**Background**

People who fidget at a desk, on a train or on the phone want something small to keep their hands busy. We want to sell an infinity cube: eight small blocks joined in a ring, which close into a cube, open into a flat slab, and fold on without end. It is worked by the fingers alone and lives in a pocket or bag. We plan to sell 200,000 a year.

**Goals**

- The user can go on folding in either direction, and comes back to the first cube.
- A fold takes no more than 2 N at the outer edge of a block.
- Closed, it reads as one cube. Held shut, neighbouring blocks are no more than 1.5 mm apart, and no part of a hinge stands more than 0.5 mm proud of the faces.
- The blocks are translucent, in four bright colours, two blocks of each.

**Constraints**

- Size: no more than 45 mm a side when closed. Each block is at least 16 mm wide, to give a fingertip a hold.
- Mass: no more than 50 g.
- Pull: no part comes off when any one block is pulled with 90 N in any direction while the rest is held.
- Forcing: users will push a block that cannot move at that moment. It must take 50 N without lasting damage.
- Drops: it survives falls from 1 m onto a hard floor.
- Environment: indoor temperatures, sweaty hands and pocket lint. No oil or grease, as it would reach the skin.
- Users: children over three and adults. The toy safety rules for that age apply.
- It mates with no other product.

---

## What the hands ask of it

Play is light: a few newtons, and thousands of slow folds. The hard cases are abuse. A 90 N pull on one block may all go through one hinge, and a 50 N push may meet a hinge that is locked by the rest of the ring. The 45 mm limit and the 16 mm fingertip width put the block between 16 and about 22 mm. I take blocks of 19.6 mm with gaps of 0.6 mm, so the cube is 2 × 19.6 + 0.6 = 39.8 mm.

## A ring that never runs out of folds

Eight hinges join the eight blocks in one closed loop. With the cube standing on the table:

- two hinges join the upper blocks, one on the front face and one on the rear, with upright pins;
- four join upper to lower blocks, on the left and right faces, with pins from front to rear;
- two join the front and rear lower blocks underneath, with pins from left to right.

A hinge can move only when another lies in line with it. The four side hinges open first and give a slab. The bottom pair folds the slab lengthwise, and the upper pair closes it into a cube turned inside out. Three more folds bring back the first cube.

## Folding 180 degrees with nothing proud

Every hinge must turn until the opposite flat faces meet. This settles most of the shape.

| Choice | Option | At this size | Result |
|---|---|---|---|
| Hinge | One pin on the fold line | The axis lies 0.3 mm outside the faces. A 2.35 mm bore with 1 mm of plastic round it stands about 2.5 mm proud | Out: limit 0.5 mm |
| | Flexible film | Six of the eight hinges join different colours, so the film is a separate strip, and its bond takes the 90 N in peel | Out |
| | Two pins joined by links | Each block turns 90 degrees on its own pin; the links lie flush | Chosen |
| Block | Solid | About 6.9 cm³ × 1.2 g/cm³ = 8.2 g; eight weigh 66 g | Out: limit 50 g |
| | Hollow shell and cap | About 4.1 g | Chosen |
| Pin in link | Press fit | Moulded holes scatter by about 0.1 mm: some would be loose, others strained for good | Out |
| | Shoulder rivet | The rolled ends hold the link, so the hole need not be tight | Chosen |

The pins are 6 mm apart, each 2.7 mm in from both faces of its block. The hinge edges are rounded to 2.7 mm about the pins, so they pass each other with 6 − 2 × 2.7 = 0.6 mm between them all the way.

## The edge without a hinge

When the slab folds lengthwise, four blocks have a plain edge on the fold line. Left at the general 0.7 mm radius, it would sweep 3.5 mm about its row of pins. Two such edges need 7 mm, and the rows are 6 mm apart. Moving the pins to suit would put them under 3.5 mm apart and leave only 0.25 mm of plastic outside the bore.

I round this edge to 2.1 mm instead. It then sweeps 2.1 + 0.6 × √2 = 2.95 mm, and two edges pass with 0.1 mm to spare. The cap's own edge, rounded to 0.4 mm, stays within the same sweep. Each block needs one such edge. It is square to both hinge edges and meets neither.

## Pins, links and play

The pin is 2.2 mm thick, in a 2.35 mm bore. Its shoulders hold the links 14 mm apart over a barrel of 13.7 mm, so a block has 0.3 mm of end play. The 0.15 mm in the bore lets a block rock about 0.6 degrees each way, and takes up moulding errors round the loop.

Beyond each shoulder a 1.65 mm tenon slips into the link's 1.7 mm hole. With only 0.05 mm of play, the smallest moulded holes may still be snug. Its hollow end is rolled over to 2.4 mm in a pocket, 0.3 mm below the link's face.

The tenon at the shoulder is the weak section. Its modulus is π × 1.65³ / 32 = 0.44 mm³, and the load acts 1.1 mm out. With 90 N shared by two links, the stress is 45 × 1.1 / 0.44 = 112 MPa. With all of it on one link it is about 224 MPa, near the yield of annealed 304.

## Hollow blocks that come out of a mould

Only one kind of face lets a core out without an undercut: one with a single link recess and no hinge edge. That face becomes the mouth. The plain walls are 1.8 mm, with 1.2 mm behind the recesses away from the mouth. The cap rests on a 0.7 mm ledge and is notched for the link. It is symmetric about its diagonal, so one cap fits both hands of shell.

| Piece | Count | Material | Process, and what it asks |
|---|---|---|---|
| Shell, right and left hand | 4 + 4 | Tinted clear polycarbonate, for drops and colour | Injection moulding in polished tools; 0.5° of draft; two slides for the cross bore; both bores cored from both ends |
| Cap | 8 | Same resin and tint | Injection moulding, gated on the hidden side; six ridges that melt into the ledge |
| Link | 16 | White ABS | Injection moulding, parted round the flank, gated on the hidden face |
| Pin | 16 | Stainless steel 304, against sweat | Cold heading from 2.2 mm wire in two blows; two like ends |

At 200,000 cubes a year there are 3.2 million links and as many pins, which pays for moulds and a header. The only bought stock is resin and wire.

## Closing the loop on the riveting press

1. Weld a cap into each shell ultrasonically. Glue could fog the clear plastic.
2. Lay a link on the anvil, then a red and an orange block, two pins and the second link. One stroke rolls over all four pin ends.
3. Rivet a green block to the red one and a blue block to the orange one. Make two such chains.
4. Lay the chains side by side with the lower blocks swung clear, and rivet the two bottom hinges.
5. Fold each cube through a whole cycle both ways, and reject any that binds.

The pins' shoulders and the bores have no lead-in, so the riveting jig must guide the pins.

## Against the brief

| Target | Verdict |
|---|---|
| Endless folding, both ways | To be tested: at nominal sizes six folds return the first cube, but the least clearance is 0.1 mm, less than the hinge play |
| Fold within 2 N | To be tested: half the toy weighs only about 0.2 N and friction is tiny, but moulding errors could make a loop bind |
| Gap within 1.5 mm | Met: 0.6 mm, up to 0.6 + 2 × 19.6 × tan 0.5° = 0.94 mm where two drafted walls face each other. The bottom and side hinges swing freely, so holding the cube shut means pressing front and rear together, and left and right, which also takes up the hinge play in those directions. Between upper and lower blocks the play stays, and the gap can reach 0.94 + 0.2 = 1.14 mm, or about 1.2 mm at an edge if the blocks rock. Let go, the two red blocks can stand 0.94 + 2 × 0.3 + 0.2 = 1.7 mm apart, and rocking can part their tops further |
| Hinges within 0.5 mm proud | Met: nominally flush, up to about 0.3 mm proud beside a drafted wall at the end of their play |
| Four translucent colours | Met: tinted clear polycarbonate in red, orange, blue and green, two blocks of each |
| 45 mm closed; blocks 16 mm wide | Met: 39.8 mm, and well under 45 mm with play; blocks 19.6 mm, 19.3 mm at the floor |
| 50 g | Met: 8 × 4.1 + 16 × 0.51 + 16 × 0.14 = about 43 g as drawn; the stronger hinges must keep within the 7 g left |
| 90 N pull | Not shown: tenons as above. Pulled off along the pins, a link bears on its two rolled ends with 21 MPa, or 42 MPa if one takes it all, about the limit of ABS. Along the pins at a block's far edge, the pull can also twist one hinge with 90 × 16.9 = 1521 N mm, or 1.5 N m, far beyond the 0.2 N m or so at which the pins yield. The stronger hinges must be worked out to hold together under this too, then tested. The caps' welds need the same test |
| 50 N forcing | Likely missed: 50 × 1.1 / 0.44 = 125 MPa if one tenon takes it all; a push at a block's far edge has leverage and can load the tenons more. Along the pins and 16.9 mm from them, it can twist one hinge with 50 × 16.9 = 845 N mm, or 0.85 N m, and the pins yield at about 0.2 N m. The hinges need pins of a stronger stainless steel with thicker tenons, and stronger links, to be worked out for this twist and tested, the rolling of the ends included; they may cost plastic round the bores and some of the 7 g to spare. Thicker pins of the same steel would be too heavy: 0.85 / 0.2 = 4.2 times the strength takes 1.6 times the diameter, which adds 16 × 0.51 × (1.6² − 1) = 13 g |
| 1 m drops | To be tested |
| Sweat and pocket lint | To be tested: stainless steel and plastic suit sweat, but lint can creep into the open pivots |
| No oil or grease | Met: steel runs dry in plastic |
| Toy safety, over three | To be tested: a loose link or pin would be a small part |

Weak spots I accept, all but the twisting:

- Nothing holds the cube shut. Lifted by two blocks, it falls open. Friction pieces would cure that, but make every fold stiffer.
- The 0.1 mm at the fold edges is less than the hinge play, so these edges can brush. If they catch in the folding tests, they and the caps' edges must be rounded further.
- Twisting one link of a hinge against the other is the pins' worst case. I estimate that they start to yield at about 0.2 N m, still to be tested. This one can't stay, as the 50 N push can exceed it.
- The rims of the link recesses stay square, unless the toy safety tests find them sharp; then they must be rounded.
- The cap's gate stub may show through the tint as a faint dot.

Open point, not yet drawn in the model below:

- Stronger hinges. They hold up release, as a forced block could stay bent.

design.py (build123d, millimetres) builds the pieces and their assembly, and ends with product, the parts list, where each made piece names the folder of its shop programs. Its other words: bodies: what moves as one, the first standing still; joins: how the copies of a body hold; joints: a tree, each at 0 in the pose drawn; loops: pins that close a linkage; order: each copy with the way it comes from, and how far; show: about six seconds of the product at work; yearly: how many are made in a year; spec: the ratings, loads, sizes and flows of such a product.

FILE: design.py
"""Infinity cube: eight hollow blocks in a closed loop of eight double hinges."""
from build123d import *


BLOCK = 19.6
GAP = 0.6                              # between two blocks
PIN_SPACING = 6
WALL = 1.8
EDGE_R = 0.7                           # softened edges
FOLD_R = 2.1
DRAFT = 0.5                            # degrees on the shell's sides and in the link's holes
LOW_DRAFT = 1                          # degrees on the low walls of mouth, recesses, cap and link
HALF = BLOCK / 2
PITCH = BLOCK + GAP
HINGE_R = (PIN_SPACING - GAP) / 2      # rounded hinge edges, and the ends of a link
PIVOT = HALF - HINGE_R                 # a pin from the middle of its block, both ways

LINK_T = 2.8
LINK_EDGE_R = 0.5
LINK_HOLE = 1.7
POCKET_D = 2.6                         # sinks a pin's end in the link
POCKET_DEPTH = 0.6

PIN_D = 2.2                            # as the wire comes
BORE = PIN_D + 0.15                    # straight, so that the pin bears all along it
SHOULDER = HALF - LINK_T               # from the pin's middle; the links sit on the shoulders
TENON_D = LINK_HOLE - 0.05             # slips into the link and leaves its eye unstrained
FLARE_D = POCKET_D - 0.2               # the tenon's hollow end, rolled over in the pocket
FLARE_T, FLARE_R = 0.3, 0.2
CUP_D, CUP_DEPTH = 1.1, 0.6            # the hollow in each end
PIN_END = HALF - POCKET_DEPTH + FLARE_T

END_PLAY = 0.15                        # under each link
RECESS_R = HINGE_R + 0.2
RECESS_DEPTH = LINK_T + END_PLAY
SEAT = HALF - RECESS_DEPTH             # the floors of the recesses
INNER_WALL = 1.2                       # behind a recess
INNER_R = 0.4                          # inside corners
HOLLOW = BLOCK - 2 * WALL
LEDGE, LEDGE_Z = 0.7, HALF - WALL      # the cap is welded on it
BARREL_R = RECESS_R + 0.5              # the upright barrel reaches under the cap's notch
MOUTH = HOLLOW + 2 * LEDGE             # locates the cap
RING_D, RING_BORE = 5.6, 3.6           # the ring inside the floor
RING_H = 0.6

CAP_PLAY = 0.1                         # a side
CAP = MOUTH - 2 * CAP_PLAY
CAP_CORNER_R = 0.6
CAP_EDGE_R = 0.4                       # keeps the cap within the sweep of the fold edge
LIP = HOLLOW - 2 * CAP_PLAY            # under the cap, inside the ledge
LIP_T, LIP_H, LIP_TAPER = 1.1, 1.1, 8
RIDGE_W, RIDGE_H, RIDGE_L = 0.3, 0.3, 5.5          # the cap's energy directors
RIDGE_AT = (HOLLOW + CAP) / 4          # halfway across what lies on the ledge
RIDGE_PITCH = 9

GATE_SINK = 0.3                        # room for the gate's stub in shell and link
LINK_DIMPLE = 2

# A right-hand shell, mouth up, has an upright hinge and a cross hinge.
# Each plane lies halfway along the pin, its x and y pointing into the block.
UPRIGHT = Plane((-PIVOT, -PIVOT, 0), x_dir=(1, 0, 0), z_dir=(0, 0, 1))
CROSS = Plane((PIVOT, 0, -PIVOT), x_dir=(-1, 0, 0), z_dir=(0, 1, 0))
UP = (Align.CENTER, Align.CENTER, Align.MIN)


def corner(radius):
    """The corner of a block round a pin: an arc on the inside, running out through both faces."""
    with BuildSketch() as outline:
        with Locations((radius, radius)):
            Rectangle(radius + PIN_SPACING, radius + PIN_SPACING, align=Align.MAX)
        fillet(outline.vertices().sort_by(Axis((0, 0, 0), (1, 1, 0)))[-1], radius)
    return outline.sketch


def hinge_room(reach=HALF):
    """The room that one end of a hinge takes: half the bore, and the recess for the link."""
    with BuildPart() as room:
        with BuildSketch(Plane.XY.offset(SEAT)):
            add(corner(RECESS_R))
        extrude(amount=reach - SEAT)
        draft(room.faces().filter_by(Axis.Z, reverse=True), Plane.XY.offset(SEAT), -LOW_DRAFT)
        fillet(room.edges().group_by(Axis.Z)[0], INNER_R)
        Cylinder(BORE / 2, HALF, align=UP)
    return room.part


def block_outside():
    """The outer form of a block. Its two hinge edges and its fold edge are square to each other, and don't meet."""
    with BuildPart() as block:
        Box(BLOCK, BLOCK, BLOCK)
        draft(block.faces().filter_by(Axis.Z, reverse=True), Plane.XY.offset(HALF), -DRAFT)
        fillet([block.edges().sort_by_distance(hinge.origin)[0] for hinge in (UPRIGHT, CROSS)], HINGE_R)
        fillet(block.edges().sort_by_distance((0, HALF, HALF))[0], FOLD_R)
        fillet(block.edges(), EDGE_R)
    return block.part


def block_inside():
    """The hollow under the cap: it leaves a barrel round each pin and a wall behind each recess."""
    with BuildPart() as hollow:
        Box(HOLLOW, HOLLOW, HOLLOW)
        with BuildSketch(UPRIGHT.offset(SEAT)):
            add(corner(BARREL_R))
        extrude(amount=-BLOCK, mode=Mode.SUBTRACT)
        draft(hollow.faces().filter_by(Axis.Z, reverse=True), Plane.XY.offset(LEDGE_Z), -DRAFT)
        with BuildSketch(CROSS):
            add(corner(HINGE_R))
        extrude(amount=HALF, both=True, mode=Mode.SUBTRACT)
        with BuildSketch(UPRIGHT.offset(-HALF), CROSS.offset(-HALF), CROSS.offset(HALF)):
            add(corner(RECESS_R + INNER_WALL))
        extrude(amount=RECESS_DEPTH + INNER_WALL, both=True, mode=Mode.SUBTRACT)
        steps = hollow.faces().filter_by(lambda face: abs(face.normal_at().Z) < 0.001 and face.normal_at().X < 0.5)
        draft(steps, Plane.XY.offset(INNER_WALL - SEAT), -DRAFT)
        fillet(hollow.edges().filter_by(lambda edge: edge.center().Z < SEAT - INNER_R and not edge.is_interior), INNER_R)
    return hollow.part


def make_right_shell():
    room = hinge_room()
    with BuildPart() as shell:
        add(block_outside())
        add(block_inside(), mode=Mode.SUBTRACT)
        # the mouth, down to the cap's ledge
        with BuildSketch(Plane.XY.offset(HALF)):
            RectangleRounded(MOUTH, MOUTH, INNER_R)
        extrude(amount=-WALL, taper=LOW_DRAFT, mode=Mode.SUBTRACT)
        # both ends of both hinges
        with Locations(UPRIGHT, CROSS):
            with Locations(Rot(), Rot(180, 0, -90)):
                add(room, mode=Mode.SUBTRACT)
        with BuildSketch(Plane.XY.offset(WALL - HALF)):
            Circle(RING_D / 2)
            Circle(RING_BORE / 2, mode=Mode.SUBTRACT)
        extrude(amount=RING_H)
        fillet(shell.edges(Select.LAST).filter_by(GeomType.CIRCLE).group_by(Axis.Z)[0], INNER_R)
        # the gate's dimple, outside the floor and in line with the ring
        with Locations((0, 0, -HALF)):
            Cone(RING_BORE / 2, RING_BORE / 2 - GATE_SINK, GATE_SINK, align=UP, mode=Mode.SUBTRACT)
    return shell.part


def make_left_shell():
    return mirror(make_right_shell(), about=Plane.XZ)


def notched(side, radius):
    """A square with a notch for a link in one corner."""
    with BuildSketch() as outline:
        Rectangle(side, side)
        with Locations(UPRIGHT.origin):
            add(corner(radius), mode=Mode.SUBTRACT)
        fillet(outline.vertices().filter_by(lambda v: max(abs(v.X), abs(v.Y)) > side / 2 - CAP_PLAY), CAP_CORNER_R)
    return outline.sketch


def make_cap():
    # a plate with a notch for a link, the same for both hands
    with BuildPart() as ridge:
        with BuildSketch(Plane.XZ):
            Polygon((-RIDGE_W / 2, 0), (0, -RIDGE_H), (RIDGE_W / 2, 0), align=None)
        extrude(amount=RIDGE_L / 2, both=True)
    with BuildPart() as cap:
        with BuildSketch(Plane.XY.offset(HALF)):
            add(notched(CAP, RECESS_R))
        extrude(amount=-WALL, taper=LOW_DRAFT)
        fillet(cap.edges().group_by(Axis.Z)[-1], CAP_EDGE_R)
        # the lip leads the cap in, and the wedge behind it traps the weld's flash
        with BuildSketch(Plane.XY.offset(LEDGE_Z)):
            add(notched(LIP, RECESS_R + CAP_PLAY))
        extrude(amount=-LIP_H, taper=LIP_TAPER)
        with BuildSketch(Plane.XY.offset(LEDGE_Z - LIP_H)):
            add(notched(LIP - 2 * LIP_T, RECESS_R + CAP_PLAY + LIP_T))
        extrude(amount=LIP_H, taper=LOW_DRAFT, mode=Mode.SUBTRACT)
        fillet(cap.edges(Select.LAST).group_by(Axis.Z)[-1], INNER_R)
        # two ridges a side, but none by the link; drawn as moulded, they melt into the ledge
        spots = [Rot(Z=side) * Pos(RIDGE_AT, end * RIDGE_PITCH / 2, LEDGE_Z) for side in range(0, 360, 90) for end in (-1, 1)]
        with Locations([spot for spot in spots if max(spot.position.X, spot.position.Y) > 0]):
            add(ridge.part)
    return cap.part


def make_link():
    with BuildPart() as link:
        with BuildSketch():
            SlotCenterToCenter(PIN_SPACING, 2 * HINGE_R)
        extrude(amount=LINK_T / 2, both=True, taper=LOW_DRAFT)
        fillet([edge for face in link.faces().filter_by(Axis.Z) for edge in face.edges()], LINK_EDGE_R)
        with Locations((0, 0, LINK_T / 2)):
            with GridLocations(PIN_SPACING, 0, 2, 1):
                CounterBoreHole(LINK_HOLE / 2, POCKET_D / 2, POCKET_DEPTH)
        draft(link.faces(Select.LAST).filter_by(GeomType.CYLINDER), Plane.XY.offset(-LINK_T / 2), DRAFT)
        # the gate's dimple, toward the barrels
        with Locations((0, 0, -LINK_T / 2)):
            Cone(LINK_DIMPLE / 2, LINK_DIMPLE / 2 - GATE_SINK, GATE_SINK, align=UP, mode=Mode.SUBTRACT)
    return link.part


def make_pin():
    # a shoulder rivet with two like ends, drawn as set
    with BuildPart() as pin:
        Cylinder(PIN_D / 2, SHOULDER, align=UP)
        Cylinder(TENON_D / 2, PIN_END, align=UP)
        with Locations((0, 0, PIN_END - FLARE_T)):
            Cylinder(FLARE_D / 2, FLARE_T, align=UP)
        with Locations((0, 0, PIN_END - CUP_DEPTH)):
            Cylinder(CUP_D / 2, CUP_DEPTH, align=UP, mode=Mode.SUBTRACT)
        fillet(pin.edges().group_by(Axis.Z)[-1], FLARE_R)
        mirror(about=Plane.XY)
    return pin.part


# The blocks in the order of the loop: colour, hand, cell, the way the mouth looks,
# the way from the upright to the cross hinge, and the side on which the next block is hinged.
X, Y, Z = Vector(1, 0, 0), Vector(0, 1, 0), Vector(0, 0, 1)
LOOP = [
    ("Green", "right", (-1, -1, -1), -Y, -Z, -X),
    ("Red", "left", (-1, -1, 1), Z, -X, -Y),
    ("Orange", "right", (1, -1, 1), Y, -X, X),
    ("Blue", "left", (1, -1, -1), -X, Z, -Z),
    ("Blue", "right", (1, 1, -1), -X, Z, X),
    ("Orange", "left", (1, 1, 1), -Y, -X, Y),
    ("Red", "right", (-1, 1, 1), Z, -X, -X),
    ("Green", "left", (-1, 1, -1), Y, -Z, -Z),
]
COUNT = len(LOOP)
CENTRE = Z * (HALF + PITCH / 2)
blocks = [Plane(CENTRE + Vector(cell) * PITCH / 2, x_dir=across, z_dir=mouth).location for _, _, cell, mouth, across, _ in LOOP]
caps = [block * Rot(Z=0 if hand == "right" else -90) for block, (_, hand, *_) in zip(blocks, LOOP)]

# Each hinge has an outer and an inner link, their pockets turned away from the barrels, and a pin in each of its two blocks.
hinges, links, pins = [], [], []
for i, (*_, side) in enumerate(LOOP):
    here, there = blocks[i].position, blocks[(i + 1) % COUNT].position
    middle, along = (here + there) / 2, (there - here).normalized()
    outward = (middle - CENTRE - side * PITCH / 2).normalized()
    hinge = Plane(middle + side * PIVOT, x_dir=outward.cross(side), z_dir=outward).location
    hinges.append((along.cross(side), outward))
    links += [hinge * Rot(X=flip) * Pos(Z=SHOULDER + LINK_T / 2) for flip in (0, 180)]
    pins += [Pos(along * end * PIN_SPACING / 2) * hinge for end in (-1, 1)]

if __name__ == "__main__":
    right, left, cap, link, pin = make_right_shell(), make_left_shell(), make_cap(), make_link(), make_pin()
    assembly = Compound(children=[
        blocks[0] * right,  # Green right shell-1
        blocks[1] * left,  # Red left shell-1
        blocks[2] * right,  # Orange right shell-1
        blocks[3] * left,  # Blue left shell-1
        blocks[4] * right,  # Blue right shell-1
        blocks[5] * left,  # Orange left shell-1
        blocks[6] * right,  # Red right shell-1
        blocks[7] * left,  # Green left shell-1
        *[caps[i] * cap for i in (0, 7)],  # Green cap
        *[caps[i] * cap for i in (1, 6)],  # Red cap
        *[caps[i] * cap for i in (2, 5)],  # Orange cap
        *[caps[i] * cap for i in (3, 4)],  # Blue cap
        *[place * link for place in links],  # Link
        *[place * pin for place in pins],  # Pin
    ])

TINTS = {"Red": "#f51e05", "Orange": "#ff8200", "Blue": "#003c96", "Green": "#148c05"}
SWING = 90                             # each block against its links
WAY_IN = 25                            # at assembly

pieces = {"Link": {"folder": "link", "material": "ABS", "finish": "white plastic"},
          "Pin": {"folder": "pin", "material": "stainless steel 304", "finish": "stainless steel", "set": True}}
for colour, tint in TINTS.items():     # the resin is deeply tinted and translucent rather than clear
    for kind in ("right shell", "left shell", "cap"):
        pieces[f"{colour} {kind}"] = {"folder": kind.replace(" ", "_"), "material": "PC", "finish": f"{tint} clear plastic"}

# Two links and two pins move as one frame. The pivots are numbered like their pins.
bodies, joins, pivots, capping, riveting = {}, [], {}, [], []
block_names = [f"{colour.lower()} {1 if cell[1] < 0 else 2}" for colour, _, cell, *_ in LOOP]
for i, (colour, hand, cell, mouth, _, side) in enumerate(LOOP):
    block, next_block, frame = block_names[i], block_names[(i + 1) % COUNT], f"hinge {i + 1}"
    shell, lid = f"{colour} {hand} shell-1", f"{colour} cap-{block[-1]}"
    first, second = 2 * i + 1, 2 * i + 2
    outer, inner, two_pins = f"Link-{first}", f"Link-{second}", [f"Pin-{first}", f"Pin-{second}"]
    axis, outward = hinges[i]
    bodies |= {block: [shell, lid], frame: [outer, inner, *two_pins]}
    # The cap is welded ultrasonically; each link is riveted down on the pins' shoulders.
    joins += [[lid, shell, "weld"], *[[p, plate, "stake"] for p in two_pins for plate in (outer, inner)]]
    way = 1 if i < COUNT / 2 else -1   # the front and the rear half both lead away from the first block
    for n, ends in [(first, (block, frame)), (second, (frame, next_block))]:
        on, moves = ends[::way]
        # A hinge goes about 2 degrees past each end before the blocks' faces meet
        pivots[n] = {"name": f"pivot {n}", "type": "hinge", "on": on, "moves": moves, "at": pins[n - 1].position,
                     "axis": way * axis, "range": [0, SWING], "holds_by": "hand", "lifted": True}
    capping.append([{"group": block, "steps": [{"put": [shell]}, {"put": [lid], "from": mouth, "travel": WAY_IN}]},
                    {"put": ["@" + block], "from": Y * cell[1], "travel": WAY_IN}])
    # The inner link lies on the anvil, and one stroke rolls over all four ends of the two pins.
    riveting.append([{"put": [inner], "from": side, "travel": WAY_IN},
                     {"put": two_pins, "from": outward, "travel": WAY_IN},
                     {"put": [outer], "from": outward, "travel": WAY_IN}])
closing = pivots.pop(COUNT)            # closes the loop between the blue blocks; it swings like the others


def chain(i):
    """Four blocks from the i-th on. The middle hinge comes first, so that the press reaches both ends of every pin."""
    return capping[i + 1] + capping[i + 2] + riveting[i + 1] + capping[i] + riveting[i] + capping[i + 3] + riveting[i + 2]


def turned(pairs, angle):
    return {f"pivot {n}": angle for pair in pairs for n in pair if n in pivots}


# A pivot turns together with the one in line with it; the two rows of pins share a fold in any way.
# The upper hinges come into line once the bottom ones are open.
SIDES, BOTTOM, UPPER = [(1, 14), (2, 13), (5, 10), (6, 9)], [(8, 15), (7, 16)], [(4, 11), (3, 12)]
for n, joint in pivots.items():
    joint["after"] = turned([pair for pair in SIDES + BOTTOM + UPPER if n not in pair], 0)
    if any(n in pair for pair in UPPER):
        joint["after"] |= turned(BOTTOM, SWING)

product = {
    "name": "Infinity cube",
    "yearly": 200000,
    "pieces": pieces,
    "bodies": bodies,
    "joins": joins,
    "joints": [pivots[n] for n in sorted(pivots, key=lambda n: -abs(n - COUNT))],
    "loops": [{"between": [closing["on"], closing["moves"]], "at": closing["at"], "axis": closing["axis"]}],
    # The bottom hinges join the two chains. They are riveted with the lower blocks swung out clear of the rest, and listed closed
    "order": [*chain(0), {"group": "rear chain", "steps": chain(4)}, {"put": ["@rear chain"], "from": Y, "travel": WAY_IN},
              *riveting[3], *riveting[7]],
    # One whole cycle of six folds.
    "show": [*[{"move": turned(pairs, SWING), "seconds": 1} for pairs in (SIDES, BOTTOM, UPPER)],
             *[{"move": turned(pairs, 0), "seconds": 1} for pairs in (SIDES, UPPER, BOTTOM)]],
    "spec": {"size": [40, 40, 40], "grams": 43,
             "loads": [{"joint": "pivot 5", "newtons": 50}, {"on": "Orange right shell-1", "newtons": 90, "way": [1, 0, 0]}]},
}
